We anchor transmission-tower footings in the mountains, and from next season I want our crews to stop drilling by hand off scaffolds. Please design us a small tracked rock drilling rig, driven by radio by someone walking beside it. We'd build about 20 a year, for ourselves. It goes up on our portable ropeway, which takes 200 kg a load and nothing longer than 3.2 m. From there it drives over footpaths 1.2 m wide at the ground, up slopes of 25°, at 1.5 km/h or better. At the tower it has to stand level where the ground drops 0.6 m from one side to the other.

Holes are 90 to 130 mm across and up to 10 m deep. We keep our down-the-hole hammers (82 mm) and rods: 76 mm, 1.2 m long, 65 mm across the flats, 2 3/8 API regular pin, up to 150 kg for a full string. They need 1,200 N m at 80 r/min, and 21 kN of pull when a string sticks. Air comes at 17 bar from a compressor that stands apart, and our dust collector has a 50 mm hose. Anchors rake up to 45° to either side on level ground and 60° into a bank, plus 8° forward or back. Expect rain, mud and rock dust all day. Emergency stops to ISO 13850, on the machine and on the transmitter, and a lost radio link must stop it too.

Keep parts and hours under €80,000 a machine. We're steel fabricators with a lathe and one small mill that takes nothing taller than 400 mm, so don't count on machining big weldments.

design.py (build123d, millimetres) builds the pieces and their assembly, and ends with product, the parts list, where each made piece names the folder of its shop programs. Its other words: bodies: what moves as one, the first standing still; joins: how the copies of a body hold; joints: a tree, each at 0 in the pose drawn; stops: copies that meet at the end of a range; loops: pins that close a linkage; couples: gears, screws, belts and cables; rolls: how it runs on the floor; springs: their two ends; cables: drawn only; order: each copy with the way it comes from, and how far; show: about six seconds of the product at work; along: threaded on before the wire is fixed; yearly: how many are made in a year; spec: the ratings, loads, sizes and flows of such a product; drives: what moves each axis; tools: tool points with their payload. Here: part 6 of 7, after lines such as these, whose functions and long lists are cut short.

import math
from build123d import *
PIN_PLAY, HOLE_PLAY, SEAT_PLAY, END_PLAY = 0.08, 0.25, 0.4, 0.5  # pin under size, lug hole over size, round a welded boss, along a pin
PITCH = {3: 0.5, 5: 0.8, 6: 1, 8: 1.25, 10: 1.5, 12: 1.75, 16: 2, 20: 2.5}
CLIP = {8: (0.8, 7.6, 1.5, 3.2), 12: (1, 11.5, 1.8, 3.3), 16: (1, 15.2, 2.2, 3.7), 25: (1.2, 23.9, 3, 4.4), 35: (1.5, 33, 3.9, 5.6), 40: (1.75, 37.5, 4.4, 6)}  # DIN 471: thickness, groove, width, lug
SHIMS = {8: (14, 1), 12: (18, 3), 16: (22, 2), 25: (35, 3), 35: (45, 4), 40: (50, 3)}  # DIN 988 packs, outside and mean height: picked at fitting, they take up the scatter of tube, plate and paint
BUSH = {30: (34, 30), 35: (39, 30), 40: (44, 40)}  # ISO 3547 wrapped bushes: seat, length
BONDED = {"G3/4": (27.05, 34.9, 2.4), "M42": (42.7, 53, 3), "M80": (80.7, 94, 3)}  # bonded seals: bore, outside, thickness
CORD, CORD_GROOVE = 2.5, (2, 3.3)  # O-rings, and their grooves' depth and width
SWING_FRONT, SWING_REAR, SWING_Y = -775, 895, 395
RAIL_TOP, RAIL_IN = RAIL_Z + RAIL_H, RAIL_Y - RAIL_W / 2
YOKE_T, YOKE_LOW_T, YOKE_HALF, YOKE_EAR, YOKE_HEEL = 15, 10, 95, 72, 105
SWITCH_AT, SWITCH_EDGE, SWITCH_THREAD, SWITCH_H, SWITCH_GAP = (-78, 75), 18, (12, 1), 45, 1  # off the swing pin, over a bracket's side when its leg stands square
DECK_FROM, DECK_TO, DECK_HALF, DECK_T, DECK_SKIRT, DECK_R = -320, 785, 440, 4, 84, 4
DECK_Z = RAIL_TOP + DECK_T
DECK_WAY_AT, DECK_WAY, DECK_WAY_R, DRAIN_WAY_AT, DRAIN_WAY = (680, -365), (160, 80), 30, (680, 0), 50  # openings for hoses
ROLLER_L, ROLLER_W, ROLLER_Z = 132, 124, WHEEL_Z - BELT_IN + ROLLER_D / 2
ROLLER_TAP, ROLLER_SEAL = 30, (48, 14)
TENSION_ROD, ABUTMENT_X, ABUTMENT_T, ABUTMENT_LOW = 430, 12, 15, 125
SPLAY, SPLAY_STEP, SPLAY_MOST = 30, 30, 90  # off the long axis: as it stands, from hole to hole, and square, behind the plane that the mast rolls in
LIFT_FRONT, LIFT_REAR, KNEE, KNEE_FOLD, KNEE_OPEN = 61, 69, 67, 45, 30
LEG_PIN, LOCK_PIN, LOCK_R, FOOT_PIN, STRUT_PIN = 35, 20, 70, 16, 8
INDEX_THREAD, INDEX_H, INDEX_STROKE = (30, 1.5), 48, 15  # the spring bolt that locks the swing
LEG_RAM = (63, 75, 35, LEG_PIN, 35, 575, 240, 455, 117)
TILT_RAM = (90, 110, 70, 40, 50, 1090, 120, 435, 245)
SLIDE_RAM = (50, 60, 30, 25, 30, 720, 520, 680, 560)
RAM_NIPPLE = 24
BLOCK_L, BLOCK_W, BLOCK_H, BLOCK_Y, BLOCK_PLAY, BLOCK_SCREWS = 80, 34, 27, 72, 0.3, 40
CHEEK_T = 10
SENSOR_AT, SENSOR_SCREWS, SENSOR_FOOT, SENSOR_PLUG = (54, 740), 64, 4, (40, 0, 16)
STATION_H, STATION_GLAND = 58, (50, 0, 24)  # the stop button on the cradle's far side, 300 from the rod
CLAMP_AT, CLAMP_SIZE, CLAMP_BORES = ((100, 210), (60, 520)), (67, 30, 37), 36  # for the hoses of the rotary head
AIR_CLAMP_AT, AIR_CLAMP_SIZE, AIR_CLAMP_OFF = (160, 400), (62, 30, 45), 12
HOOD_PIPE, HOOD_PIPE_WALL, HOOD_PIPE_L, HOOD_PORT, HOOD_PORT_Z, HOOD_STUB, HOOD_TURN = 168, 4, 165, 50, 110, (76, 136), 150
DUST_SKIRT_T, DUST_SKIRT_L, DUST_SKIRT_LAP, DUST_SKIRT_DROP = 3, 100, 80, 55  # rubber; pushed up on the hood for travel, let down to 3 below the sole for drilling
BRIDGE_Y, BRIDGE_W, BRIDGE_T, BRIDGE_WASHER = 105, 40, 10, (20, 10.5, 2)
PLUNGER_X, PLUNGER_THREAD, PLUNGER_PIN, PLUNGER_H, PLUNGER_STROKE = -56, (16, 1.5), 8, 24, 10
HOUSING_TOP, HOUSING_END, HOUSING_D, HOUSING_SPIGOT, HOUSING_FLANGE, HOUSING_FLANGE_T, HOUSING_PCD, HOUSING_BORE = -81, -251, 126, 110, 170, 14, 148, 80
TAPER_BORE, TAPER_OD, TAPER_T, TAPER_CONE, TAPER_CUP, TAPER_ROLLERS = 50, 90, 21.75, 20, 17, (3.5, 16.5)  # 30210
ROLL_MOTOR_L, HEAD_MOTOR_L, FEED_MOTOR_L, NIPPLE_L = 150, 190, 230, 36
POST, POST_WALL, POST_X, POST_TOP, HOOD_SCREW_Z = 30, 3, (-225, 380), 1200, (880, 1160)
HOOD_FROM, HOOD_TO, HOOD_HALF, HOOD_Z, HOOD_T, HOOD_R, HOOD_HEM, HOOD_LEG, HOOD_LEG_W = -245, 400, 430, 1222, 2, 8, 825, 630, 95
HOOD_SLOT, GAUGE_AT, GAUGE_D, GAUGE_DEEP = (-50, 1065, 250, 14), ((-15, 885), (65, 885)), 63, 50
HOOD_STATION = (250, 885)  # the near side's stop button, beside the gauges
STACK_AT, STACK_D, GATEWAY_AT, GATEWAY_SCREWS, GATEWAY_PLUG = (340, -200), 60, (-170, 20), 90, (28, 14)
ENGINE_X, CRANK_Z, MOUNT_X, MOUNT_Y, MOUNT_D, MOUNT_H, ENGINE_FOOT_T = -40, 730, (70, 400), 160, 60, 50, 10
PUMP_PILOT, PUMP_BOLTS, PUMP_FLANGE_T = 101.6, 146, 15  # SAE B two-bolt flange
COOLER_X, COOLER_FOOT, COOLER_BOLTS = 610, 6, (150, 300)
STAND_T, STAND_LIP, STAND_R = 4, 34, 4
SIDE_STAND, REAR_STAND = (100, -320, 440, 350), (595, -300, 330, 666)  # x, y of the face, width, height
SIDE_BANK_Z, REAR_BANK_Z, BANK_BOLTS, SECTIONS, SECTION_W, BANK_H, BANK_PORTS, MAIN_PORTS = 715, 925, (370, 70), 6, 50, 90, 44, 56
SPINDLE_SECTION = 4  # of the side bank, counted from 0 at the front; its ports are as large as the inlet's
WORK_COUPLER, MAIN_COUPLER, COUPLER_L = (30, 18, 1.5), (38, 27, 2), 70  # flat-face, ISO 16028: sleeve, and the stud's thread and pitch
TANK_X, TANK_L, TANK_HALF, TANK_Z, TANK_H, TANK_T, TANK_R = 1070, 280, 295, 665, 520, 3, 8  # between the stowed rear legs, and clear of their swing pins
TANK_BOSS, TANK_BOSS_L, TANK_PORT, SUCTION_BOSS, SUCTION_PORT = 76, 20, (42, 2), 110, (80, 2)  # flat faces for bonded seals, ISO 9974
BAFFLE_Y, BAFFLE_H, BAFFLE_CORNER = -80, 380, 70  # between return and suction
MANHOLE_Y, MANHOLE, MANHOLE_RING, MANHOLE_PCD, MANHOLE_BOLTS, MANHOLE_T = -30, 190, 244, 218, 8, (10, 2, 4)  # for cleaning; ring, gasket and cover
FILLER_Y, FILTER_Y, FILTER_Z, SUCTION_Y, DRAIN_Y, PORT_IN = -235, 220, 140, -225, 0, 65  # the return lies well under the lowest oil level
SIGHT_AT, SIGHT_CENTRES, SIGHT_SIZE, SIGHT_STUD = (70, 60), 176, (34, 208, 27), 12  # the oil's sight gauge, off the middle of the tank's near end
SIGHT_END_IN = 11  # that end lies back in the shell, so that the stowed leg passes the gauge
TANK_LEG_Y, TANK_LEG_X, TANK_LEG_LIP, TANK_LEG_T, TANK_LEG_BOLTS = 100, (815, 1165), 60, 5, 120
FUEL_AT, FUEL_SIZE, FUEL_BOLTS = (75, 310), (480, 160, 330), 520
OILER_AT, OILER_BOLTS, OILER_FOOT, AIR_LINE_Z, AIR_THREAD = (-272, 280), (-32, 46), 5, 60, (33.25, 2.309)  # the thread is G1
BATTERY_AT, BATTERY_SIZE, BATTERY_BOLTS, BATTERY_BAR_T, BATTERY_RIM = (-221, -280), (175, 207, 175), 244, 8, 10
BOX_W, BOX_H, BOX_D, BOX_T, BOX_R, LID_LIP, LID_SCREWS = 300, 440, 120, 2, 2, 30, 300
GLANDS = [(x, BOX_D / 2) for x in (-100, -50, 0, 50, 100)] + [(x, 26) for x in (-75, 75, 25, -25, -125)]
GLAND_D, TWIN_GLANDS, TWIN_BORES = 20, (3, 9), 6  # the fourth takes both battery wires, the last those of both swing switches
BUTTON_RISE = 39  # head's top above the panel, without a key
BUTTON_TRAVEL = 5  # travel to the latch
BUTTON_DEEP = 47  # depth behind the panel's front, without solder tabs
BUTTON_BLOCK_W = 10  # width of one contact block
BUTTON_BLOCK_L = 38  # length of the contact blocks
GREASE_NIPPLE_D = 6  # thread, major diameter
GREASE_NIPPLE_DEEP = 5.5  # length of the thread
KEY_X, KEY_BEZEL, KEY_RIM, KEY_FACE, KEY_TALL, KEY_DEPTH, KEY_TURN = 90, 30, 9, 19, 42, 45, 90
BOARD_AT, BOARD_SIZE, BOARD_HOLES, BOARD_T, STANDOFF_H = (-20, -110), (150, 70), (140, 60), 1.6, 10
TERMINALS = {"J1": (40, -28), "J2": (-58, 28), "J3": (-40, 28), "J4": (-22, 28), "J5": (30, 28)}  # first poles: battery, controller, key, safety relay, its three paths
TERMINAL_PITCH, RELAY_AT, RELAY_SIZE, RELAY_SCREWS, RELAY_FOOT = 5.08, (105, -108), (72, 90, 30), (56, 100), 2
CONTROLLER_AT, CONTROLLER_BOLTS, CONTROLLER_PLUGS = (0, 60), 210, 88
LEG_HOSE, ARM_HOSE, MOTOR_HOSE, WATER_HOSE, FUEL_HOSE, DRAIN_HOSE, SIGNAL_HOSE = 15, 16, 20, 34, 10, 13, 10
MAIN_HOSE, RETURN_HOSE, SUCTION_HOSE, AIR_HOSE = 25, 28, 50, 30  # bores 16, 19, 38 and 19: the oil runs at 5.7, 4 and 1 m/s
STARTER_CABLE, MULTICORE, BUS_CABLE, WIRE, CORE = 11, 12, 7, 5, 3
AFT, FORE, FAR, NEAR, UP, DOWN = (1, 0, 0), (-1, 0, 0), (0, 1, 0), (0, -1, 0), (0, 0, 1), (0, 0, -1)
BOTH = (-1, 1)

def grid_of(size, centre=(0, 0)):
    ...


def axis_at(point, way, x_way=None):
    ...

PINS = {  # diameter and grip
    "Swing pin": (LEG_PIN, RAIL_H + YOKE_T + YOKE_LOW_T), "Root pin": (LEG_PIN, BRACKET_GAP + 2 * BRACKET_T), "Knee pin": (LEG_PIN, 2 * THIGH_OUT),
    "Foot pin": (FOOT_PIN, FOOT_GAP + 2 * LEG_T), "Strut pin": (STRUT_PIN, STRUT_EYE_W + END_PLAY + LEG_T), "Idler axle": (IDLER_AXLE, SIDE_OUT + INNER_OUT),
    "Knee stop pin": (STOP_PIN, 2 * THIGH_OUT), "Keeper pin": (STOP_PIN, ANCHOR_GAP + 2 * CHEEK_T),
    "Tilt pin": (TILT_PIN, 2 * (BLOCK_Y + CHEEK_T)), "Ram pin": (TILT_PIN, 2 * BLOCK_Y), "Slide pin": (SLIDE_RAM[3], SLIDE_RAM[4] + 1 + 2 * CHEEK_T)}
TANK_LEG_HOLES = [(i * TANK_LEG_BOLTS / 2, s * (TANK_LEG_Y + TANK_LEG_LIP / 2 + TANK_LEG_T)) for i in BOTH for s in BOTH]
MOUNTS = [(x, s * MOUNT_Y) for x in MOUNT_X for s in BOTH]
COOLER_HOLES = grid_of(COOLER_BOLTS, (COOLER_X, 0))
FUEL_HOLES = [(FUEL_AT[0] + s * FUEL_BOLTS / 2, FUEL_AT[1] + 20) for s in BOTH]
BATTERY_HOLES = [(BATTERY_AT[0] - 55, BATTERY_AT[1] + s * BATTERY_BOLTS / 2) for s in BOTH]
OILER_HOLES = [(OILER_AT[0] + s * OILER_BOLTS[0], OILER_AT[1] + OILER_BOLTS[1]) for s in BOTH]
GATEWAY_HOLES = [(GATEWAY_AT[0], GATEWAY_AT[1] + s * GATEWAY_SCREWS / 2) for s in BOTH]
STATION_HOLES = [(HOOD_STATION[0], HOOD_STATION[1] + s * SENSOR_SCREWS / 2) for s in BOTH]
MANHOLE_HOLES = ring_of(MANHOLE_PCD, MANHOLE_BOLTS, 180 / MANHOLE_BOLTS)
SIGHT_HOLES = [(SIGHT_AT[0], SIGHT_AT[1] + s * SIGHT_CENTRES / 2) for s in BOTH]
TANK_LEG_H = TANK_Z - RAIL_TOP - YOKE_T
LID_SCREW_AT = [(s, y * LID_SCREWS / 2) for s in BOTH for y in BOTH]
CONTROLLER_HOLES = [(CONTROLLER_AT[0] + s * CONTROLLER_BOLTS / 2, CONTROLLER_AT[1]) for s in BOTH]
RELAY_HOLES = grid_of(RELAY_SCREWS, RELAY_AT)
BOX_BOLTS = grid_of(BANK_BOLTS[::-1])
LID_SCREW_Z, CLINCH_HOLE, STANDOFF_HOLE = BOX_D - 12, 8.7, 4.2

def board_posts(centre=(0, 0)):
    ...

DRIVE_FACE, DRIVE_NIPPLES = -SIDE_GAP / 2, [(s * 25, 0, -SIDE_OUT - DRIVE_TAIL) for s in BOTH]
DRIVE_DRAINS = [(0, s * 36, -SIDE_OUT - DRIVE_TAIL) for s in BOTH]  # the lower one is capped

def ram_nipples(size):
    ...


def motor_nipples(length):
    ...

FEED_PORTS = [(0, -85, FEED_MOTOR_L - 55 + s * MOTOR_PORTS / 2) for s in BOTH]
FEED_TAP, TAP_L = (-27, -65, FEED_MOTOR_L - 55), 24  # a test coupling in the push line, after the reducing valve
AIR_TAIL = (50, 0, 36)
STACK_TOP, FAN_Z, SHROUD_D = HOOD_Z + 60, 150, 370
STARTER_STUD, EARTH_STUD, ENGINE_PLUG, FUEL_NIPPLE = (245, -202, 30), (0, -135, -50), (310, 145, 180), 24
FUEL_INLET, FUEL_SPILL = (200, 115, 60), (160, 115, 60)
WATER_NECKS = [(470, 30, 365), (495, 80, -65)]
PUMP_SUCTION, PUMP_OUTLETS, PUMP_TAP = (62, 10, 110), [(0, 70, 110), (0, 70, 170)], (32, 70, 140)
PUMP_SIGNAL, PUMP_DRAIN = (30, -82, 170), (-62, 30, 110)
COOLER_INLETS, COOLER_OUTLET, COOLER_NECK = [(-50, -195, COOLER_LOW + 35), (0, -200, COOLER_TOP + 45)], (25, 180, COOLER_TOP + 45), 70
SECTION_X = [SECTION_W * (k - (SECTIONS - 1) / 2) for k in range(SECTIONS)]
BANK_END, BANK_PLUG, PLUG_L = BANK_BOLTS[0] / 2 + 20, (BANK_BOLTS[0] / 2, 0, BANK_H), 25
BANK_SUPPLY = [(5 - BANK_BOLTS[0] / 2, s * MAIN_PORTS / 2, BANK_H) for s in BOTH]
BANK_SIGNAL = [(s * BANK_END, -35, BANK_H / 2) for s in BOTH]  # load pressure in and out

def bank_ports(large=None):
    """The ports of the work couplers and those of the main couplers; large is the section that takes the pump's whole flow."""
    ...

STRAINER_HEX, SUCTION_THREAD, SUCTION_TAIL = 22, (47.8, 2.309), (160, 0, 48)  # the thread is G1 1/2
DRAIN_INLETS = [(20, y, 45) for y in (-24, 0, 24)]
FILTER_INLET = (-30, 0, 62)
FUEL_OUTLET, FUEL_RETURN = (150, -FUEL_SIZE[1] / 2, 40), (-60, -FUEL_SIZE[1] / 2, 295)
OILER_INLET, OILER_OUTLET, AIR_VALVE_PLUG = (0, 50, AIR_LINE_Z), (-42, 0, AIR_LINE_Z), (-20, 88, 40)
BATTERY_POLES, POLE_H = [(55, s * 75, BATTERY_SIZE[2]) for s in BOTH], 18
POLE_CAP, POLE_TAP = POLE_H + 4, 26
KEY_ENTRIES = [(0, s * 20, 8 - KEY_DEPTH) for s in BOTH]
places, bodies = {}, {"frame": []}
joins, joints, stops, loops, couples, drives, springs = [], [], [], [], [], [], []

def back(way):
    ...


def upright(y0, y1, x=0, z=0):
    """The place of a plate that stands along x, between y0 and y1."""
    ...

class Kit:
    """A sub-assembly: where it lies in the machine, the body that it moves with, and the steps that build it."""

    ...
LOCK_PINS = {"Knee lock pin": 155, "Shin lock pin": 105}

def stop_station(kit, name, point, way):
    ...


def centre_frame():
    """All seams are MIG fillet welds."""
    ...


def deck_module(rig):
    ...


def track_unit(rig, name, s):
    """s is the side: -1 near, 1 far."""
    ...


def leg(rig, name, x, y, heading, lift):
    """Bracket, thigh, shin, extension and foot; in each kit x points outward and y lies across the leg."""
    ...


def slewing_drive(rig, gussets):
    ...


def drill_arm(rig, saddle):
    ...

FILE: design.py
def control_box():
    """In this kit x and y lie in the back of the box, and z points out of it."""
    kit = Kit("control box set", axis_at((REAR_STAND[0], -REAR_STAND[1], REAR_BANK_Z), FAR, FORE))
    box = kit.put("Control box", Location())
    for s in BOTH:
        kit.screws("Clinch nut", [(s * (BOX_W / 2 - BOX_T), y, LID_SCREW_Z) for side, y in LID_SCREW_AT if side == s], (-s, 0, 0), 20, press=box)
    posts = board_posts(BOARD_AT)
    kit.step([kit.copy("Standoff", Pos(x, y, 0), press=box) for x, y in posts + RELAY_HOLES], DOWN, 20)
    kit.put("Safety relay", Pos(*RELAY_AT, STANDOFF_H), UP, 150)
    kit.screws("Screw M3x6", [(x, y, STANDOFF_H + RELAY_FOOT) for x, y in RELAY_HOLES], UP, 150)
    kit.put("Stop board", Pos(*BOARD_AT, STANDOFF_H), UP, 150)
    kit.screws("Screw M3x6", [(x, y, STANDOFF_H + BOARD_T) for x, y in posts], UP, 150)
    kit.step([kit.copy("Twin gland" if k in TWIN_GLANDS else "Gland", axis_at((x, -BOX_H / 2, z), NEAR, AFT)) for k, (x, z) in enumerate(GLANDS)], NEAR, 30)
    kit.screws("Gland nut", [(x, BOX_T - BOX_H / 2, z) for x, z in GLANDS], FAR, 20)
    at = axis_at((0, BOX_H / 2, BOX_D / 2), FAR, AFT)
    button = kit.unit([("Button body", at, None), ("Button head", at, "stop button")], FAR, 40)
    kit.put("Button nut", at, NEAR, 30)
    kit.put("Button contacts", at, NEAR, 30)
    kit.joint("stop button", "slide", "frame", "stop button", (0, BOX_H / 2 + BUTTON_RISE, BOX_D / 2), NEAR, range=[0, BUTTON_TRAVEL], holds_by=button)
    at = axis_at((KEY_X, BOX_H / 2, BOX_D / 2), FAR, UP)
    key = kit.unit([("Key head", at, None), ("Key lock", at, "key switch")], FAR, 40)
    kit.put("Key nut", at, NEAR, 30)
    kit.put("Key contacts", at, NEAR, 30)
    kit.joint("key switch", "hinge", "frame", "key switch", at.position, NEAR, range=[0, KEY_TURN], holds_by=key)
    return kit


def power_pack(rig):
    banks = [axis_at((SIDE_STAND[0], SIDE_STAND[1], SIDE_BANK_Z), NEAR, FORE), axis_at((REAR_STAND[0], REAR_STAND[1], REAR_BANK_Z), NEAR, DOWN)]
    for at, bank, large in zip(banks, ("Drill valve bank", "Valve bank"), (SPINDLE_SECTION, None)):
        rig.put(bank, at, NEAR, 200)
        rig.screws("Bolt M10x16", [tuple((at * Pos(x, y, -STAND_T)).position) for x, y in grid_of(BANK_BOLTS)], FAR)
        rig.by_way_of((0, 120, 0), (0, 0, 700))
        for piece, points in zip(("Work coupler", "Main coupler"), bank_ports(large)):
            rig.screws(piece, [(at * Pos(*point)).position for point in points], NEAR, 30)

    box = control_box()
    rig.take(box, FAR, 200)
    box.steps = rig.steps
    box.bolted("Bolt M10x20", 10, [(x, y, BOX_T) for x, y in BOX_BOLTS], UP, BOX_T + STAND_T, 150)
    box.put("Controller", Pos(*CONTROLLER_AT, BOX_T), UP, 150)
    box.bolted("Bolt M8x25", 8, [(x, y, BOX_T + 5) for x, y in CONTROLLER_HOLES], UP, 5 + BOX_T + STAND_T, 150)
    cover = Kit("lid set", box.at * axis_at((0, 0, BOX_D + BOX_R + BOX_T), DOWN, AFT))
    cover.put("Lid gasket", Pos(0, 0, BOX_T), UP, 50, glue=cover.put("Control lid", Location()))
    box.take(cover, UP, 100)
    for s in BOTH:
        box.screws("Screw M6x12", [(s * (BOX_W / 2 + BOX_T + END_PLAY), y, LID_SCREW_Z) for side, y in LID_SCREW_AT if side == s], (s, 0, 0), 15)

    rig.put("Cooler", Pos(COOLER_X, 0, DECK_Z), UP, 750)
    for s in BOTH:
        rig.bolted("Bolt M10x25", 10, [(x, y, DECK_Z + COOLER_FOOT) for x, y in COOLER_HOLES if s * (x - COOLER_X) > 0], UP, COOLER_FOOT + DECK_T, path=((0, 0, 40), (-70, 0, 0), (0, 0, 750)) if s < 0 else None)
    rig.screws("Engine mount", [(x, y, DECK_Z) for x, y in MOUNTS], UP)
    rig.screws("Bolt M10x16", [(x, y, RAIL_TOP) for x, y in MOUNTS], DOWN, 30)
    engine = Kit("engine set", Pos(ENGINE_X, 0, CRANK_Z))
    engine.put("Engine", Location())
    engine.put("Pump", axis_at((0, 0, 0), FORE, NEAR), FORE)
    engine.screws("Screw M12x35", [(-PUMP_FLANGE_T, s * PUMP_BOLTS / 2, 0) for s in BOTH], FORE, 40)
    rig.take(engine, UP, 800)
    rig.by_way_of((-20, 0, 0), (0, 0, 800))
    for x, y in MOUNTS:
        rig.screws("Bolt M10x20", [(x, y, DECK_Z + MOUNT_H + ENGINE_FOOT_T)], UP, 30)
        rig.by_way_of((0, 0, 30), (-170, -40, 0) if x == MOUNT_X[0] else (0, math.copysign(100, y), 0), (0, 0, 750))
    rig.put("Hammer oiler", Pos(*OILER_AT, DECK_Z), UP, 400)
    rig.bolted("Bolt M8x20", 8, [(x, y, DECK_Z + OILER_FOOT) for x, y in OILER_HOLES], UP, OILER_FOOT + DECK_T, 25)
    rig.put("Air valve", Pos(*OILER_AT, DECK_Z) * axis_at(OILER_INLET, FAR, FORE), FAR, 200)
    rig.put("Fuel tank", Pos(*FUEL_AT, DECK_Z), FAR, 300)
    rig.bolted("Bolt M10x25", 10, [(x, y, DECK_Z + 6) for x, y in FUEL_HOLES], UP, 6 + DECK_T, 40)
    rig.by_way_of((0, 0, -30), (0, 70, 0), (0, 0, -300))
    cells = rig.put("Battery", Pos(*BATTERY_AT, DECK_Z), UP, 800)
    rig.by_way_of((0, 0, 12), (-12, 0, 0), (0, 0, 800))
    for piece, pole, inward in zip(("Fused pole clamp", "Pole clamp"), BATTERY_POLES, (FAR, NEAR)):
        rig.put(piece, Pos(*BATTERY_AT, DECK_Z) * axis_at(pole, UP, inward), UP, 40, clamp=cells)
    lid = DECK_Z + BATTERY_SIZE[2]
    rig.put("Battery bar", Pos(BATTERY_HOLES[0][0], BATTERY_AT[1], lid), UP)
    rig.bolted("Bolt M8x200", 8, [(x, y, lid + BATTERY_BAR_T) for x, y in BATTERY_HOLES], UP, lid + BATTERY_BAR_T - RAIL_TOP, 220)

    tank = Kit("oil tank", Pos(TANK_X, 0, TANK_Z + TANK_H / 2))
    x, z = TANK_L / 2, TANK_H / 2
    halves = [tank.put("Tank front", axis_at((-x, 0, 0), AFT, FAR))]
    tank.put("Tank baffle", upright(BAFFLE_Y, BAFFLE_Y + TANK_T, 0, TANK_T - z), UP, weld=halves[0])
    halves.append(tank.put("Tank back", axis_at((x, 0, 0), FORE, FAR), (1, 0, 1), weld=halves))
    for s in BOTH:
        end, face = ("Tank end", TANK_HALF - TANK_T) if s > 0 else ("Tank sight end", TANK_HALF - SIGHT_END_IN)
        tank.put(end, upright(s * (face - TANK_T), s * face), (0, s, 0), weld=halves)
        tank.put("Tank leg", axis_at((SWING_REAR - TANK_X, s * TANK_LEG_Y, -z - TANK_LEG_H / 2), (0, s, 0), AFT), DOWN, weld=halves[0])
    ring, gasket, lid = [z + sum(MANHOLE_T[:k]) for k in (0, 1, 2)]
    tank.put("Manhole ring", Pos(0, MANHOLE_Y, ring), UP, weld=halves[1])
    ports = (("Suction strainer", "Suction boss", "M80", (0, SUCTION_Y, -z), DOWN, FORE, 0), ("Drain block", "Tank boss", "M42", (PORT_IN - x, DRAIN_Y, -z), DOWN, FORE, 0),
             ("Filler cap", "Tank boss", "M42", (x - PORT_IN, FILLER_Y, z), UP, AFT, 1), ("Return filter", "Tank boss", "M42", (-x, FILTER_Y, FILTER_Z - z), FORE, DOWN, 0))
    for _, boss, _, point, way, _, half in ports:
        tank.put(boss, axis_at(Vector(point) + Vector(way) * TANK_BOSS_L / 2, back(way)), way, 40, weld=halves[half])
    for piece, _, size, point, way, turn, _ in ports:
        at = axis_at(Vector(point) + Vector(way) * TANK_BOSS_L / 2, way, turn)
        tank.put("Bonded seal " + size, at, way, 20)
        tank.put(piece, at * Pos(0, 0, BONDED[size][2]), way, 250)
    tank.put("Suction valve", axis_at((0, SUCTION_Y, -z - TANK_BOSS_L / 2 - BONDED["M80"][2] - STRAINER_HEX), DOWN, FORE), DOWN, 40)
    wall = SIGHT_END_IN - TANK_HALF
    tank.put("Sight gauge", axis_at((SIGHT_AT[0], wall, SIGHT_AT[1]), NEAR, AFT), NEAR, 40)
    for dx, dz in SIGHT_HOLES:
        tank.screws("Jam nut M12", [(dx, wall + TANK_T, dz)], FAR)
        tank.by_way_of((0, 30, 0), (-dx, 0, z - 60 - dz), (0, MANHOLE_Y - wall - 30, 0), (0, 0, 150))
    tank.put("Manhole gasket", Pos(0, MANHOLE_Y, gasket), UP, 20)
    tank.put("Manhole cover", Pos(0, MANHOLE_Y, lid), UP, 20)
    tank.screws("Bolt M8x14", [(dx, MANHOLE_Y + dy, lid + MANHOLE_T[2]) for dx, dy in MANHOLE_HOLES], UP, 30)
    rig.take(tank, UP, 700)
    rig.screws("Bolt M12x20", [(SWING_REAR + x, y, RAIL_TOP + YOKE_T + TANK_LEG_T) for x, y in TANK_LEG_HOLES], UP, 40)

    hood = Kit("hood set")
    sheet = hood.put("Hood", axis_at((0, 0, HOOD_Z), DOWN, AFT))
    hood.screws("Clinch nut", [(x, HOOD_T - HOOD_HALF, z) for x, z in STATION_HOLES], FAR, 20, press=sheet)
    stop_station(hood, "hood stop button", (HOOD_STATION[0], -HOOD_HALF, HOOD_STATION[1]), NEAR)
    for gauge, (x, z) in zip(("Feed gauge", "Gauge"), GAUGE_AT):
        at = axis_at((x, -HOOD_HALF, z), NEAR, AFT)
        case, _ = hood.unit([(gauge + " case", at, None), (gauge + " dial", at, None)], NEAR, 70)
        joins.append([case, sheet, "clamp"])  # by its own clip
    hood.put("Gateway", Pos(*GATEWAY_AT, HOOD_Z), UP)
    hood.bolted("Bolt M8x20", 8, [(x, y, HOOD_Z + 5) for x, y in GATEWAY_HOLES], UP, 5 + HOOD_T, 25)
    rig.take(hood, UP, 700)
    for s in BOTH:
        rig.bolted("Screw M8x45", 8, [(x, s * HOOD_HALF, z) for x in POST_X for z in HOOD_SCREW_Z], (0, s, 0), HOOD_T + POST)
    rig.put("Rain cap", Pos(*STACK_AT, STACK_TOP), UP, 60, clamp="Engine-1")
    return box


# It comes apart for carrying, into loads under 200 kg: centre frame; each track unit; each leg; deck with valves, controls, battery, cooler and hood; engine with pump;
# oil tank; slewing drive with saddle, cradle and tilt cylinder; mast with feed box and foot; carriage with head. The oil lines part at their quick couplers, and a ball valve shuts the tank.
# Slings go through the yokes' windows, the deck's skirts, the mast's lug and the engine's eyes, and round tracks and thighs.
rig, gussets = centre_frame()
deck_module(rig)
saddle = slewing_drive(rig, gussets)
LEGS = {"front near": (SWING_FRONT, -SWING_Y, 180 + SPLAY, LIFT_FRONT), "front far": (SWING_FRONT, SWING_Y, 180 - SPLAY, LIFT_FRONT),
        "rear near": (SWING_REAR, -SWING_Y, -SPLAY, LIFT_REAR), "rear far": (SWING_REAR, SWING_Y, SPLAY, LIFT_REAR)}
legs = {name: leg(rig, name, *pose) for name, pose in LEGS.items()}
box = power_pack(rig)
wheels = [track_unit(rig, name, s) for name, s in (("near track", -1), ("far track", 1))]
mast, tool = drill_arm(rig, saddle)


# ---------------------------------------------------------------- hoses and cables
# Oil: tank, strainer, pump, both valve banks, cooler, filter, tank; 200 bar, 69 l/min at 2,600 r/min, cut back to 17 kW by the pump's regulator.
# The side bank works roll, tilt, mast slide, feed and spindle; its sixth section ends in shut couplers, for a hand tool. The rear bank works the
# four legs and both tracks. The highest load pressure goes from the rear bank through the side bank to the pump's regulator; the leak oil of
# pump and travel drives goes straight to the tank. Port limits in bar: tracks and roll 200, legs 180, spindle 170, tilt 38 pushing and 95 pulling,
# mast slide 40 pushing and 200 pulling, feed 175 pulling; the knob on the feed motor sets its push, 65 at most. So slide and feed
# each push with about 8 kN at most, and the mast's foot bears up to 4 of weight besides, 12 in all. Both limits must still be worked out from the
# weighed front feet, so that these stay loaded. The counterbalance valves of slide and tilt, 8:1, open at 31 and 26 bar at most,
# whatever pressure is trapped behind them, and so within those limits. A leg that is overloaded sinks through the relief valve on its cylinder, until mast foot or tracks bear.
# The spindle's 65 l/min go through couplers of size 16 and hoses of bore 16: 135 bar at the motor, 6 on the way and 14 of margin make 155 of the pump's 157.
# The front gauge reads the feed's push behind the knob (120 N on the bit for each bar); the rear one reads the pump, which in drilling is the spindle's pressure.
# Air: from a compressor that stands apart, through the solenoid valve and the oiler on the deck, hose, swivel, spindle and absorber into the rods.
# Rail 1: battery and alternator, 12 V; 300 A to the starter by its own cable, back by the engine's earth strap.
# From the 30 A fuse in the plus pole's clamp, 4 mm2 wires lead 19 A at most to J1 of the stop board, which shares it out over four fuses.
# Rail 2, fuse 5 A: through the key switch on J3 to the safety relay on J4, and by J2 to the controller's logic, gateway, gauges, level sensors and swing switches (1.5 A).
# Rails 3 to 5, fuses 10 A: from J5 through the three paths of the safety relay to the controller's three groups of outputs: side bank and rear bank
# (each four spool coils at once, and its dump valve: 7.5 A), and fuel solenoid, starter relay and air valve (2.5 A). That takes 29 of its 32 outputs.
# The relay has four stop inputs of two channels: the buttons on the control box, the cradle and the hood's near side, and the two stop contacts of the radio
# receiver in the gateway, which open at the stop button on the driver's transmitter, or 0.5 s after the link is lost. Each has its own yellow cable, past the controller.
# The relay drops rails 3 to 5: the spools centre, the dump valves open, the engine stops, the air is shut off and vented, the spring brakes of tracks and feed
# close, and their own valves hold the cylinders. It closes again only when all four inputs are shut and the transmitter's start key is pressed and let go:
# that works the receiver's dry start contact, in the relay's reset loop. Relay, loop and receiver live on rail 2, which no stop cuts.
# Each bank's coils hang on one multicore from the controller; gateway, gauges and level sensors share its CAN bus; each swing switch has an input and a cable.
cables = []
RUBBER = "black rubber"


def on(kit, *point, way=None):
    return [kit.body, Vector(kit.point(point)), way and Vector(kit.way(way))]


def hose(d, *stations, finish=RUBBER):
    """Where a station has no direction, the hose runs through it on the arc between its neighbours."""
    through = []
    for k, (body, point, way) in enumerate(stations):
        if way is None:
            before, after = point - stations[k - 1][1], stations[k + 1][1] - point
            way = before.normalized() * after.length + after.normalized() * before.length
        through.append([body, list(point), list(way.normalized())])
    cables.append({"d": d, "finish": finish, "through": through})


def port(kit, point, way, into=False, length=NIPPLE_L):
    """The tip of a fitting that stands on the point."""
    return on(kit, *(Vector(point) + Vector(way) * length), way=back(way) if into else way)


def coupled(bank, point, into=False):
    return port(bank, point, UP, into, COUPLER_L)


def unit(piece, n=1, body="frame"):
    return Kit(piece, places[piece][n - 1], body)


def ram_port(barrel, size, s):
    return port(barrel, ram_nipples(size)[s > 0], UP, True, RAM_NIPPLE)


side_bank, rear_bank = unit("Drill valve bank"), unit("Valve bank")
engine, pump, cooler, battery = [unit(piece) for piece in ("Engine", "Pump", "Cooler", "Battery")]
cradle = Kit("cradle", mast.at, "cradle")


def arm_lane(k, s):
    """From section k of the side bank, counted from the front, down and forward along the hood."""
    x, (ports, apart) = -SECTION_X[k], (MAIN_PORTS, 14) if k == SPINDLE_SECTION else (BANK_PORTS, 11)
    return [coupled(side_bank, (x, s * ports / 2, BANK_H)), on(side_bank, x + 70, 50 + s * ports / 2, 235 + 10 * k, way=(3, 2, 0)), on(rig, -270, -490 - apart * s, 625 - 23 * k, way=(-5, 1, 0))]


def rear_lane(k, s):
    """From section k of the rear bank, counted from below, straight down."""
    return [coupled(rear_bank, (-SECTION_X[k], s * BANK_PORTS / 2, BANK_H)), on(rear_bank, 70 - SECTION_X[k], s * BANK_PORTS / 2 + 8, 220 + 8 * k, way=(1, 0.1, 0))]


def through_deck(k, s):
    return on(rig, DECK_WAY_AT[0] - 48 + 32 * k + 8 * s, DECK_WAY_AT[1] + 10 * s, DECK_Z, way=(0, 0.5, -1))


def leg_hose(name, s, *stations):
    """The stations lead to the leg; the hose comes up to the cylinder's valve block."""
    hose(LEG_HOSE, *stations, ram_port(unit("Leg cylinder barrel", list(LEGS).index(name) + 1, name + " cylinder barrel"), LEG_RAM, s))

for s in BOTH:
    n = s > 0
    roll, feed, head = unit("Roll motor case"), unit("Feed motor case", 1, "mast"), unit("Head motor case", 1, "carriage")
    hose(ARM_HOSE, arm_lane(0, s)[0], on(rig, -110, -550, 725 - 22 * s, way=FORE), on(rig, -300, -500, 820 - 12 * s), port(roll, motor_nipples(ROLL_MOTOR_L)[n], UP, True))
    hose(ARM_HOSE, *arm_lane(1, s), on(rig, -480, -450 - 13 * s, 675), on(rig, -510 - 12 * s, -350 - 8 * s, 965), on(rig, -490 - 12 * s, -260 - 6 * s, 1165 + 6 * s), on(rig, -330 - 8 * s, -180, 1210 + 14 * s),
         ram_port(unit("Tilt cylinder barrel", 1, "tilt cylinder barrel"), TILT_RAM, s))
    # The slide cylinder's hoses are cut 5% longer than drawn
    hose(LEG_HOSE, *arm_lane(2, s), on(rig, -485, -365 - 10 * s, 610), on(rig, -240, -320 - 10 * s, 825), on(rig, -325, -160 - 9 * s, 1060), on(cradle, 490, -125 - 8 * s, 620), on(cradle, 308, -105 + 8 * s, 742),
         on(cradle, 245, -20 + 15 * s, 750, way=(-1, 1.2, 0)), ram_port(unit("Slide cylinder barrel", 1, "cradle"), SLIDE_RAM, s))
    hose(MOTOR_HOSE, *arm_lane(3, s), on(rig, -470, -440 - 11 * s, 570), on(rig, -590, -350 - 11 * s, 830), on(rig, -730, -270 - 11 * s, 1095), on(mast, 45, -240 - 16 * s, 355), port(feed, FEED_PORTS[n], NEAR, True))
    clamps = [on(cradle, x + s * CLAMP_BORES / 2, -BLOCK_Y - CHEEK_T - CLAMP_SIZE[2] / 2, z + k * CLAMP_SIZE[1] / 2, way=UP) for x, z in CLAMP_AT for k in BOTH]
    loop = [on(cradle, 54 + 14 * s, -134, 720), on(cradle, 62 + 10 * s, -145 + 10 * s, 900)]
    loop += [on(cradle, x, y + 13 * s, z) for x, y, z in ((155, -155, 1105), (390, -120, 1222), (520, -85, 1395), (405, -108, 1512), (117, -155, 1522))]
    hose(MAIN_HOSE, *arm_lane(SPINDLE_SECTION, s), on(rig, -485, -415 - 16 * s, 525), on(rig, -660, -455 - 16 * s, 620 + 16 * s), on(rig, -935 + 15 * s, -170, 660 + 10 * s), *clamps, *loop,
         on(head, 110, -25 + 14 * s, 520), port(head, motor_nipples(HEAD_MOTOR_L)[n], UP, True))

    near, far = unit("Travel drive case", 1), unit("Travel drive case", 2)
    hose(LEG_HOSE, *rear_lane(0, s), through_deck(2, s), on(rig, 718 + 2 * s, -311 - 8 * s, 294), on(rig, 632 + 9 * s, -145 + 5 * s, 184), port(near, DRIVE_NIPPLES[not n], DOWN, True))
    hose(LEG_HOSE, *rear_lane(1, s), through_deck(3, s), on(rig, 740 + 8 * s, -310, 275), on(rig, 715 + 8 * s, -150, 195), port(far, DRIVE_NIPPLES[n], DOWN, True))
    channel = lambda z: [on(rig, 540, -318 - 8 * s, z, way=FORE), on(rig, -330, -318 - 8 * s, z, way=FORE)]
    bracket = legs["front near"]
    leg_hose("front near", s, *rear_lane(2, s), through_deck(0, s), *channel(410), on(rig, -500, -400 - 8 * s, 420), on(bracket, 10, 290 + 8 * s, 450), on(bracket, 150, 310 + 8 * s, 590),
             on(bracket, 20, 270 + 8 * s, 740), on(bracket, -70, 130 + 8 * s, 860), on(bracket, 40, 25 * s, 960))
    bracket = legs["front far"]
    across = [on(rig, -560, -320 - 8 * s, 470), on(rig, -655 + 8 * s, -200, 525, way=FAR), on(rig, -655 + 8 * s, 120, 525, way=FAR)]
    loop = [(110, 130, 540), (329, 160, 543), (440, 160, 621), (496, 160, 765), (400, 150, 915), (230, 130, 900), (150, 70, 920)] if n else [(100, 120, 740), (259, 180, 725), (385, 185, 759), (482, 185, 877), (418, 160, 976), (259, 124, 1029), (150, 33, 999)]
    leg_hose("front far", s, *rear_lane(3, s), through_deck(1, s), *channel(390), *across, *[on(bracket, *p) for p in loop])
    bracket = legs["rear near"]
    leg_hose("rear near", s, *rear_lane(4, s), on(rig, 648 + 4 * s, -473 + 7 * s, 560), on(bracket, 45, -135, 385 + 9 * s), on(bracket, 160 - 9 * s, -130, 495), on(bracket, 90, -130 + 8 * s, 680), on(bracket, 60, -140 + 8 * s, 860), on(bracket, 90, -48 + 15 * s, 936))
    bracket = legs["rear far"]
    leg_hose("rear far", s, *rear_lane(5, s), on(rig, 690, -500 - 8 * s, 620), on(rig, 790, -340, 520 + 8 * s, way=FAR), on(rig, 790, 400, 520 + 8 * s, way=FAR), on(bracket, 70, 190, 520 + 8 * s),
             on(bracket, 205, 180 + 8 * s, 640), on(bracket, 110, 180 + 8 * s, 770), on(bracket, 65, 140 + 8 * s, 890), on(bracket, 88, 48 + 15 * s, 936))

hose(SUCTION_HOSE, on(unit("Suction valve"), *SUCTION_TAIL, way=AFT), on(rig, 480, SUCTION_Y - 5, 560, way=FORE), on(rig, 235, SUCTION_Y - 30, 630), on(rig, 70, SUCTION_Y - 55, 755, way=(-5, 0, 3)), port(pump, PUMP_SUCTION, AFT, True))
hose(MAIN_HOSE, port(pump, PUMP_OUTLETS[1], FAR), on(rig, -265, -100, 1045), on(rig, -315, -300, 1190), on(rig, -222, -455, 1240), on(rig, -10, -460, 1190), on(rig, 90, -465, 1060), on(rig, 103, -530, 889), on(rig, 196, -587, 780),
     coupled(side_bank, BANK_SUPPLY[0], True))
hose(MAIN_HOSE, port(pump, PUMP_OUTLETS[0], FAR), on(rig, -120, -150, 980), on(rig, 80, -340, 990), on(rig, 345, -345, 1040), on(rig, 445, -445, 1090, way=(1, -5, 0.5)), on(rig, 540, -545, 1105, way=AFT), coupled(rear_bank, BANK_SUPPLY[1], True))
hose(RETURN_HOSE, coupled(side_bank, BANK_SUPPLY[1]), on(rig, 295, -570, 600, way=(1, 0, -6)), on(rig, 305, -480, 510, way=FAR), on(rig, 370, -300, 600), port(cooler, COOLER_INLETS[0], FORE, True))
hose(RETURN_HOSE, coupled(rear_bank, BANK_SUPPLY[0]), on(rig, 567, -550, 1195, way=UP), on(rig, 567, -460, 1285, way=FAR), port(cooler, COOLER_INLETS[1], NEAR, True))
hose(RETURN_HOSE, port(cooler, COOLER_OUTLET, AFT), on(rig, 800, 195, 1155), port(unit("Return filter"), FILTER_INLET, FORE, True))
clamped = [on(cradle, AIR_CLAMP_AT[0] - AIR_HOSE + 2, -BLOCK_Y - CHEEK_T - AIR_CLAMP_SIZE[2] / 2, AIR_CLAMP_AT[1] + k * AIR_CLAMP_SIZE[1] / 2, way=UP) for k in BOTH]
loop = [on(cradle, x, y, z) for x, y, z in ((110, -150, 640), (98, -176, 880), (160, -196, 1090), (395, -161, 1205), (525, -127, 1395), (410, -150, 1515), (117, -197, 1525), (-180, -175, 1400), (-375, -85, 1060))] + [on(unit("Shelf", 1, "carriage"), -128, -12, -50, way=DOWN)]
hose(AIR_HOSE, port(unit("Hammer oiler"), OILER_OUTLET, FORE), on(rig, -600, 262, 575), on(rig, -735, 90, 570), on(rig, -735, -70, 570), on(rig, -770, -190, 700), on(rig, -815, -150, 900), *clamped, *loop,
     on(unit("Air coupling", 1, "carriage"), *AIR_TAIL, way=FORE))
for x, y, z in WATER_NECKS:
    hose(WATER_HOSE, on(engine, x, y, z, way=AFT), on(cooler, -COOLER_NECK, y, z + CRANK_Z - DECK_Z, way=AFT))
hose(FUEL_HOSE, port(unit("Fuel tank"), FUEL_OUTLET, NEAR, length=FUEL_NIPPLE), on(rig, 220, 156, 573), on(rig, 180, 200, 730), port(engine, FUEL_INLET, FAR, True, FUEL_NIPPLE))
hose(FUEL_HOSE, port(engine, FUEL_SPILL, FAR, length=FUEL_NIPPLE), on(rig, 87, 172, 787, way=FORE), on(rig, 48, 173, 782, way=FORE), port(unit("Fuel tank"), FUEL_RETURN, NEAR, True, FUEL_NIPPLE))
hose(SIGNAL_HOSE, port(rear_bank, BANK_SIGNAL[1], AFT), on(rig, 490, -355, 630), port(side_bank, BANK_SIGNAL[0], FORE, True))
hose(SIGNAL_HOSE, port(side_bank, BANK_SIGNAL[1], AFT), on(rig, -225, -300, 755), on(rig, -225, -185, 715), port(pump, PUMP_SIGNAL, AFT, True))
drain = lambda k: port(unit("Drain block"), DRAIN_INLETS[k], AFT, True)
hose(DRAIN_HOSE, port(pump, PUMP_DRAIN, FORE), on(rig, -150, 160, 688), on(rig, -100, 100, 560), on(rig, 30, 30, 515), on(rig, 380, 0, 515, way=AFT), on(rig, 560, 0, 595), drain(1))
for n, s in enumerate(BOTH):
    hose(DRAIN_HOSE, port(unit("Travel drive case", n + 1), DRIVE_DRAINS[not n], DOWN), on(rig, 590, s * 90, 270), on(rig, DRAIN_WAY_AT[0], s * 10, DECK_Z, way=UP), drain(2 * n))
gauges = [unit("Feed gauge case"), unit("Gauge case")]
hose(WIRE, on(gauges[0], 0, 0, -GAUGE_DEEP, way=DOWN), on(rig, -90, -335, 880), on(rig, -255, -365, 770), on(rig, -460, -390, 545), on(rig, -600, -315, 830), on(rig, -740, -240, 1065), on(mast, 115, -240, 200),
     port(feed, FEED_TAP, FORE, True, TAP_L))
hose(WIRE, on(gauges[1], 0, 0, -GAUGE_DEEP, way=DOWN), on(rig, -80, -250, 895), on(pump, *PUMP_TAP, way=NEAR))

plus, minus = unit("Fused pole clamp"), unit("Pole clamp")
hose(STARTER_CABLE, on(plus, 0, 0, POLE_CAP, way=UP), on(rig, -135, -280, 770), on(rig, 130, -262, 790), on(engine, *STARTER_STUD, way=FAR), finish="red rubber")
hose(STARTER_CABLE, on(minus, 0, 0, POLE_CAP, way=UP), on(rig, -134, -185, 721, way=(2, 1, 0)), on(rig, -85, -149, 696), on(engine, *EARTH_STUD, way=AFT))

board, relay = Kit("board", box.at * Pos(*BOARD_AT, STANDOFF_H + BOARD_T)), unit("Safety relay")
socket = lambda x, into=False, z=28: on(box, x, CONTROLLER_AT[1] - CONTROLLER_PLUGS, z, way=FAR if into else NEAR)
terminal = lambda name, pole, way: on(board, TERMINALS[name][0] + pole * TERMINAL_PITCH, TERMINALS[name][1], 4, way=way)
clip = lambda x, y, way=DOWN: on(relay, x, y, RELAY_SIZE[2], way=way)
gland = lambda k, aside=0: [on(box, GLANDS[k][0] + aside, y - BOX_H / 2, GLANDS[k][1], way=NEAR) for y in (9, -27)]
key = lambda k, way: on(unit("Key contacts"), *KEY_ENTRIES[k], way=way)
for pole, end, finish in ((0, plus, "red plastic"), (1, minus, "black plastic")):
    lane = TWIN_BORES * pole
    hose(WIRE, terminal("J1", pole, NEAR), *gland(TWIN_GLANDS[0], lane - TWIN_BORES / 2), on(rig, 420, 320, 510 + lane), on(rig, 400, 260, 495 + lane), on(rig, 470, 160, 495 + lane, way=NEAR), on(rig, 470, -160, 495 + lane, way=NEAR),
         on(rig, 350, -265, 495 + lane, way=FORE), on(rig, -30, -274, 500 + lane, way=FORE), on(rig, -122, -265, 620 + lane, way=UP), on(rig, -128, -268, 700 + lane), on(end, POLE_TAP + 12, 14 * (2 * pole - 1), POLE_CAP + 44),
         on(end, POLE_TAP, 0, POLE_CAP, way=DOWN), finish=finish)
for pole, (d, finish) in enumerate(((WIRE, "black plastic"), (CORE, "red plastic"))):
    hose(d, terminal("J2", pole, FAR), socket(-66 + 6 * pole, True, 18), finish=finish)
    hose(CORE, terminal("J4", pole, FAR), on(box, -25 + 3 * pole, -58 - 4 * pole, 48), on(box, 45, -85 - 5 * pole, 85), clip(-28 + 6 * pole, 10), finish=finish)
hose(CORE, terminal("J3", 0, FAR), on(box, -58, -52, 50), on(box, -30, 20, 85), on(box, 25, 140, 85), key(0, FAR), finish="red plastic")
hose(CORE, terminal("J3", 1, FAR), on(box, -52, -52, 50), on(box, 0, 20, 85), on(box, 137, 122, 85), key(1, NEAR), finish="red plastic")
for pole in range(3):
    hose(CORE, terminal("J5", pole, FAR), on(box, 22 + 5 * pole, -56, 38), on(box, 62 + 4 * pole, -64, 72 - 4 * pole), clip(-16 - 6 * pole, 34), finish="orange plastic")
hose(BUS_CABLE, clip(2, 34, UP), on(box, 85, -70, 85), on(box, 48, -66, 56), socket(42, True), finish="orange plastic")  # the three paths, reset and signal
button = unit("Button contacts")
contact = lambda s, k, way: on(button, s * BUTTON_BLOCK_W / 2, k * BUTTON_BLOCK_L / 2, 8 - BUTTON_DEEP, way=way)
for n, (s, k) in enumerate(grid_of((2, 2))):
    hose(CORE, clip(14 + 5 * n, 34, UP), on(box, 110 + 5 * n, -30, 92), on(box, 30 + 8 * s, 120, 102 if k < 0 else 66), on(button, s * BUTTON_BLOCK_W / 2, k * (BUTTON_BLOCK_L / 2 + 14), -4 - BUTTON_DEEP), contact(s, k, (0, -k, 0)), finish="yellow plastic")


def from_controller(k, x):
    return [socket(x), on(box, (x + GLANDS[k][0]) / 2, -110, 70), *gland(k)]


def over_deck(z):
    """From under the control box across the deck, below the fan."""
    return [on(rig, 420, 345, z + 30), on(rig, 395, 265, z), on(rig, 490, 150, z, way=NEAR), on(rig, 490, -150, z, way=NEAR), on(rig, 400, -290, z)]


hose(MULTICORE, *from_controller(2, -8), *over_deck(512), on(rig, 335, -460, 520), on(rig, 325, -555, 385), on(rig, 270, -565, 255), on(rig, 67, -565, 192), on(rig, -105, -565, 290), on(rig, -150, -560, 520), on(rig, -110, -530, 690),
     port(side_bank, BANK_PLUG, UP, True, PLUG_L), finish="light grey plastic")
hose(MULTICORE, *from_controller(1, -30), *over_deck(526), on(rig, 440, -400, 580), on(rig, 540, -470, 700), port(rear_bank, BANK_PLUG, UP, True, PLUG_L))
hose(MULTICORE, *from_controller(4, 60), on(rig, 442, 351, 577, way=FORE), on(rig, 378, 299, 730), on(rig, 335, 221, 881), on(engine, *ENGINE_PLUG, way=NEAR))
gateway = lambda x, y, way: on(rig, GATEWAY_AT[0] + x, GATEWAY_AT[1] + y, HOOD_Z - GATEWAY_PLUG[1], way=way)
hose(BUS_CABLE, *from_controller(0, -55), on(rig, 620, 400, 590, way=FORE), on(rig, 415, 360, 700), on(rig, 330, 385, 900), on(rig, -60, 385, 1080), on(rig, -170, 300, 1185), on(rig, -168, 90, 1160), gateway(4, 4, UP))
for gauge, x in zip(gauges, (-3, 3)):
    hose(CORE, on(gauge, 0, 18, -30, way=DOWN), on(rig, -60 + 4 * x, -300, 1000), on(rig, -150 + x, -40, 1140), gateway(x, -3, UP))
sensor = lambda n, body: on(unit("Level sensor", n, body), *SENSOR_PLUG, way=FORE)
hose(WIRE, gateway(-3, 3, DOWN), on(rig, -240, -20, 1130), on(rig, -280, -30, 885), on(rig, -370, -150, 945), on(rig, -395, -165, 1100), on(cradle, 465, -100, 620), on(cradle, 290, -135, 730), sensor(3, "cradle"))
for n, (name, s) in enumerate((("front near", -1), ("front far", 1)), 1):
    hose(WIRE, gateway(-6, 6 * s, DOWN), on(rig, -280, 90 * s, 1080), on(rig, -345, 262 * s, 790), on(rig, -600, 290 * s, 600), on(legs[name], 40, -110 * s, 560), on(legs[name], 200, -100 * s, 500), on(legs[name], 215, -35 * s, 400),
         sensor(n, name + " thigh"))
beside_tank = lambda z, y=212: [on(rig, 415, 335, z + 45), on(rig, 385, y + 53, z + 12), on(rig, 300, y, z, way=FORE), on(rig, -150, y, z, way=FORE)]
hose(BUS_CABLE, *from_controller(5, -42), on(rig, 590, 345, 590, way=FORE), *beside_tank(494), on(rig, -212, 262, 560), on(rig, -215, 340, 615), on(unit("Air valve"), *AIR_VALVE_PLUG, way=AFT))
hose(BUS_CABLE, clip(-10, -34, UP), on(box, 85, -170, 62), *gland(6), on(rig, 490, 335, 610), *beside_tank(503), on(rig, -200, 195, 600), on(rig, -260, 190, 860), on(rig, -310, 200, 1285), on(cradle, 380, 150, 880),
     on(unit("Stop station", 2, "cradle"), *STATION_GLAND, way=FORE), finish="yellow plastic")
hose(BUS_CABLE, clip(-19, -34, UP), on(box, 52, -165, 72), *gland(7), on(rig, 530, 328, 606), *over_deck(540), on(rig, 420, -420, 660), on(rig, 390, -458, 840),
     on(unit("Stop station"), *STATION_GLAND, way=FORE), finish="yellow plastic")
hose(BUS_CABLE, clip(-28, -34, UP), on(box, 20, -155, 80), *gland(8), on(rig, 570, 385, 580, way=FORE), on(rig, 415, 370, 700), on(rig, 330, 394, 900), on(rig, -60, 394, 1080), on(rig, -160, 300, 1185),
     on(rig, -158, 90, 1160), gateway(7, -5, UP), finish="yellow plastic")  # the receiver's two stop contacts and its start contact
for n, s in enumerate(BOTH):
    lane = TWIN_BORES * s / 2
    across = [on(rig, -215, 150, 530), on(rig, -275, -20, 570), on(rig, -295, -120, 690), on(rig, -300, -215, 760)] if s < 0 else [on(rig, -215, 208, 590), on(rig, -270, 212, 740)]
    hose(WIRE, socket(-63 + lane, z=34), on(box, -105 + lane, -110, 50), *gland(TWIN_GLANDS[1], lane), on(rig, 640, 330 + lane, 575, way=FORE), *beside_tank(498 + lane, 203),
         *across, on(rig, -345, 268 * s, 780), on(rig, -590, 300 * s, 605), on(rig, -675, 425 * s, 590), on(unit("Swing switch", n + 1), 0, 0, SWITCH_H, way=DOWN))

# ---------------------------------------------------------------- the pieces
GREY, DARK, BLACK, WHITE, ZINC = "#a4a7aa paint", "#45474a paint", "#1d1e20 paint", "white paint", "zinc steel"
S355, S235, C45, ALLOY, CASE_STEEL = "structural steel S355", "mild steel S235", "steel C45", "alloy steel 42CrMo4", "case-hardening steel 16MnCr5"


def made(material, finish, *names, **more):
    return {name: {"folder": name.lower().replace(" ", "_"), "material": material, "finish": finish, **more} for name in names}


def bought(name, finish, grams, material="steel", **more):
    return {"bought": name, "material": material, "finish": finish, "grams": grams, **more}


def thread(d, start, end, male=False, pitch=None):
    return {"male": male, "d": d, "pitch": pitch or PITCH[d], "from": list(start), "to": list(end)}


def tapped(d, points, z0, z1):
    return [thread(d, (x, y, z0), (x, y, z1)) for x, y in points]


def two_part(name, first, second):
    """The fixed and the moving part of one unit, each (piece, finish, grams, more)."""
    return {piece: bought(name, finish, grams, **(more[0] if more else {})) for piece, finish, grams, *more in (first, second)}


def motor(piece, name, bolts, grams):
    return two_part(f"{name}, SAE A flange with {bolts} bolts, spline 6 x 26 x 32, 200 bar", (piece + " case", DARK, grams), (piece + " shaft", "steel", 900))


def valve_bank(sections, large=None):
    ports = [thread(d, (x, y, z), (x, y, z - 16), pitch=pitch) for (_, d, pitch), points in zip((WORK_COUPLER, MAIN_COUPLER), bank_ports(large)) for x, y, z in points]
    return bought(f"load-sensing proportional valve bank, {sections} with port limits, 80 l/min, 200 bar relief, quick couplers for the load signal, 12 V coils of 1.5 A", DARK, 24000, "cast iron",
                  threads=tapped(10, grid_of(BANK_BOLTS), 0, 18) + ports)


TANK_THREAD = [thread(TANK_PORT[0], (0, 0, -16), (0, 0, 0), True, TANK_PORT[1])]
SLEWING = "worm gearbox slewing drive 9 inch, 61:1, 6.5 kN m, four-point ball ring, self-locking"
BUTTON = "emergency stop button 22 mm, 40 mm head, twist release, 2 NC"
KEY_SWITCH = "panel key switch 22 mm, 2 positions, maintained, 1 NO, 10 A"
STANDARDS = {"Bolt": "ISO4017", "Screw": "ISO4762", "Nut": "ISO4032", "Lock nut": "ISO7040", "Jam nut": "ISO4035"}
pieces = {
    **made(S355, DARK, "Upper yoke plate", "Lower yoke plate", "Yoke web", "Yoke rib", "Rail", "Axle tube", "Axle flange", "Bulkhead", "Bulkhead gusset", "Bulkhead jamb", "Deck bar", "Battery frame"),
    **made(S355, GREY, "Bracket plate", "Bracket side", "Pivot boss", "Eye boss", "Thigh plate", "Thigh tube", "Thigh cap", "Strut lug",
           "Shin plate", "Shin tube", "Saddle flange", "Saddle plate", "Saddle tie", "Tilt boss", "Ram boss", "Cradle plate", "Cradle back", "Cradle tie", "Cradle cap", "Slide lug", "Beam tube",
           "Guide flange", "Feed cheek", "Foot table", "Foot skirt", "Foot back", "Foot sole", "Dust hood", "Crown cap", "Crown cheek", "Crown strap", "Lifting lug", "Feed stop", "Carriage side", "Carriage back",
           "Chain dog", "Chain anchor", "Shelf", "Striker", "Guide collar", "Holder rail", "Dust stub", "Shelf gusset", "Shelf rib", "Beam flange", "Feed roof", "Feed back", "Feed floor", "Foot rib", "Tie lug", "Stop angle"),
    **made(S355, BLACK, "Track inner plate", "Track outer plate", "Track roof", "Track pad", "Track rib", "Spring abutment", "Idler wheel", "Idler hub", "Fork arm", "Fork crosshead"),
    **made(S355, ZINC, "Extension tube", "Foot pad", "Foot lug", "Holder bridge", "Bearing cover"),
    **made(S235, ZINC, "Hatch cover", "Block shim"),
    **made(S235, DARK, "Deck", "Post", "Side stand", "Rear stand", "Stand brace", "Battery bar"),
    **made(S235, WHITE, "Hood", "Tank front", "Tank back", "Tank end", "Tank sight end", "Tank boss", "Suction boss", "Tank leg", "Manhole ring", "Manhole cover", "Control box", "Control lid"),
    **made(S235, "steel", "Tank baffle"),
    **made(ALLOY, ZINC, *PINS, "Crown axle"),
    **made(ALLOY, "blackened steel", "Spindle", "Feed sprocket", "Block dowel"),
    **made(C45, BLACK, "Track skid"),
    **made(C45, DARK, "Bearing housing"),
    **made(C45, ZINC, "Idler spacer", "Spring seat", "Foot stem", "Bearing cartridge", "Air swivel"),
    **made("wear steel 450 HB", BLACK, "Track sprocket"),
    **made("wear steel 450 HB", GREY, "Holding fork", "Guide bush"),
    **made(CASE_STEEL, "steel", "Spindle wheel", "Pinion"),
    **made("spring steel", BLACK, "Recoil spring"),
    **made("phosphor bronze", "bronze", "Slide block"),
    **made("aluminium 6061-T6", DARK, "Gear case"),
    **made("FR4", "green", "Stop board"),
    **{name: {"bought": name.replace(kind, standard)} for kind, standard in STANDARDS.items() for name in places if name.startswith(kind + " M")},
    **{f"Bolt M16x{length}": {"bought": f"ISO4017 M16x{length} 10.9"} for length in (40, 50)},
    "Washer M10": {"bought": "ISO7089 M10"},
    "Screw M8x45": {"bought": "ISO7380 M8x45"},
    "Screw M3x6": {"bought": "ISO7380 M3x6"},
    "Tension rod": {"bought": f"ROD M20x{TENSION_ROD}"},
    **{name: {"bought": f"ORING {seat - 2 * CORD_GROOVE[0]}x{CORD}"} for name, seat in (("Housing O-ring", HOUSING_SPIGOT), ("Swivel O-ring", TAPER_OD))},
    "Dowel": {"bought": "ISO2338 8x28"},
    "Clinch nut": {"bought": "CLINCH M6"},
    "Standoff": {"bought": f"STANDOFF M3x{STANDOFF_H}"},
    **two_part("ball bearing 6305-2RS C3, 25 x 62 x 17", ("Idler bearing inner ring", "ground steel", 70), ("Idler bearing outer ring", "ground steel", 160)),
    **two_part("ball bearing 6009-2RS, 45 x 75 x 16", ("Journal bearing inner ring", "ground steel", 85), ("Journal bearing outer ring", "ground steel", 165)),
    **two_part("bottom track roller 80 x 132 for 180 x 72 track, hardened tread, bronze bearings, oil-filled, with face seals", ("Roller", BLACK, 2500),
               ("Roller axle", BLACK, 700, {"threads": [thread(12, (0, 0, s * ROLLER_L / 2), (0, 0, s * (ROLLER_L / 2 - ROLLER_TAP))) for s in BOTH]})),
    **{name: bought(f"bonded seal {size}, {inner} x {outer} x {thick}, nitrile", ZINC, round(0.005 * (outer ** 2 - inner ** 2) * thick))
       for name, (size, (inner, outer, thick)) in zip(("Air port seal", "Bonded seal M42", "Bonded seal M80"), BONDED.items())},
    **{name: bought(f"flat-face quick coupler ISO 16028, size {size}, {flow} l/min, both halves, stud M{stud} x {pitch} with its seal, 250 bar", ZINC, grams, threads=[thread(stud, (0, 0, -12), (0, 0, 0), True, pitch)])
       for name, size, flow, grams, (_, stud, pitch) in (("Work coupler", 10, 23, 280, WORK_COUPLER), ("Main coupler", 16, 74, 480, MAIN_COUPLER))},
    "Grease nipple": bought("grease nipple M6, DIN 71412 A, straight", ZINC, 3.1, threads=[thread(GREASE_NIPPLE_D, (0, 0, -GREASE_NIPPLE_DEEP), (0, 0, 0), True)]),
    "Catch pin": bought("slotted spring pin ISO 8752 12 x 90, heavy duty", "oiled spring steel", 49, "spring steel"),
    "Manhole gasket": bought("gasket for a tank cleaning cover, 190 x 244 x 2.5, nbr", "black rubber", 30, "rubber NBR"),
    **{f"Circlip {d}": bought(f"shaft circlip DIN 471 {d} x {CLIP[d][0]}", "blackened spring steel", round(d * d / 280, 1), "spring steel", flexible=True) for d in CLIP},
    **{f"Shim pack {d}": bought(f"shim washers DIN 988 {d} x {outer}, a pack of 0 to {2 * high} in steps of 0.5", "oiled steel", round(0.0062 * (outer ** 2 - d * d) * high, 1)) for d, (outer, high) in SHIMS.items()},
    "Roller shim": bought("shim washer 13 x 37, 0.5 to 1.5 thick in steps of 0.1", "oiled steel", 7.4),
    **two_part(f"soft rubber dust skirt for {HOOD_PIPE} pipe, wall {DUST_SKIRT_T}, {DUST_SKIRT_L} long, 40 Shore A, with its worm-drive clip DIN 3017",
               ("Dust skirt", "grey rubber", 240, {"material": "rubber NR"}), ("Skirt clip", "stainless steel", 55, {"material": "stainless steel 304"})),
    **{f"Bush {d}": bought(f"wrapped composite bush {d} x {seat} x {length}", "tin-plated steel", round(0.0059 * (seat ** 2 - d * d) * length), "mild steel strip with sintered bronze and PTFE lining") for d, (seat, length) in BUSH.items()},
    **{name: bought(f"ball detent pin with ring {LOCK_PIN} x {length}, hardened", ZINC, round(120 + 2.45 * length)) for name, length in LOCK_PINS.items()},
    **two_part("spring-loaded index bolt M30 x 1.5 with knob and rest position, hardened pin 20, stroke 15",
               ("Index bolt body", ZINC, 220, {"threads": [thread(INDEX_THREAD[0], (0, 0, -YOKE_T), (0, 0, 0), True, INDEX_THREAD[1])]}), ("Index bolt pin", "blackened steel", 160)),
    **two_part("spring-loaded index plunger M16 x 1.5 with knob and rest position, hardened pin 8, stroke 10",
               ("Plunger body", ZINC, 45, {"threads": [thread(PLUNGER_THREAD[0], (0, 0, -BRIDGE_T), (0, 0, 0), True, PLUNGER_THREAD[1])]}), ("Plunger pin", "black plastic", 25)),
    "Taper bearing cup": bought("cup of taper roller bearing 30210, 90 x 17", "ground steel", 180),
    "Taper bearing cone": bought("cone of taper roller bearing 30210, with rollers and cage, 50 x 20", "ground steel", 360),
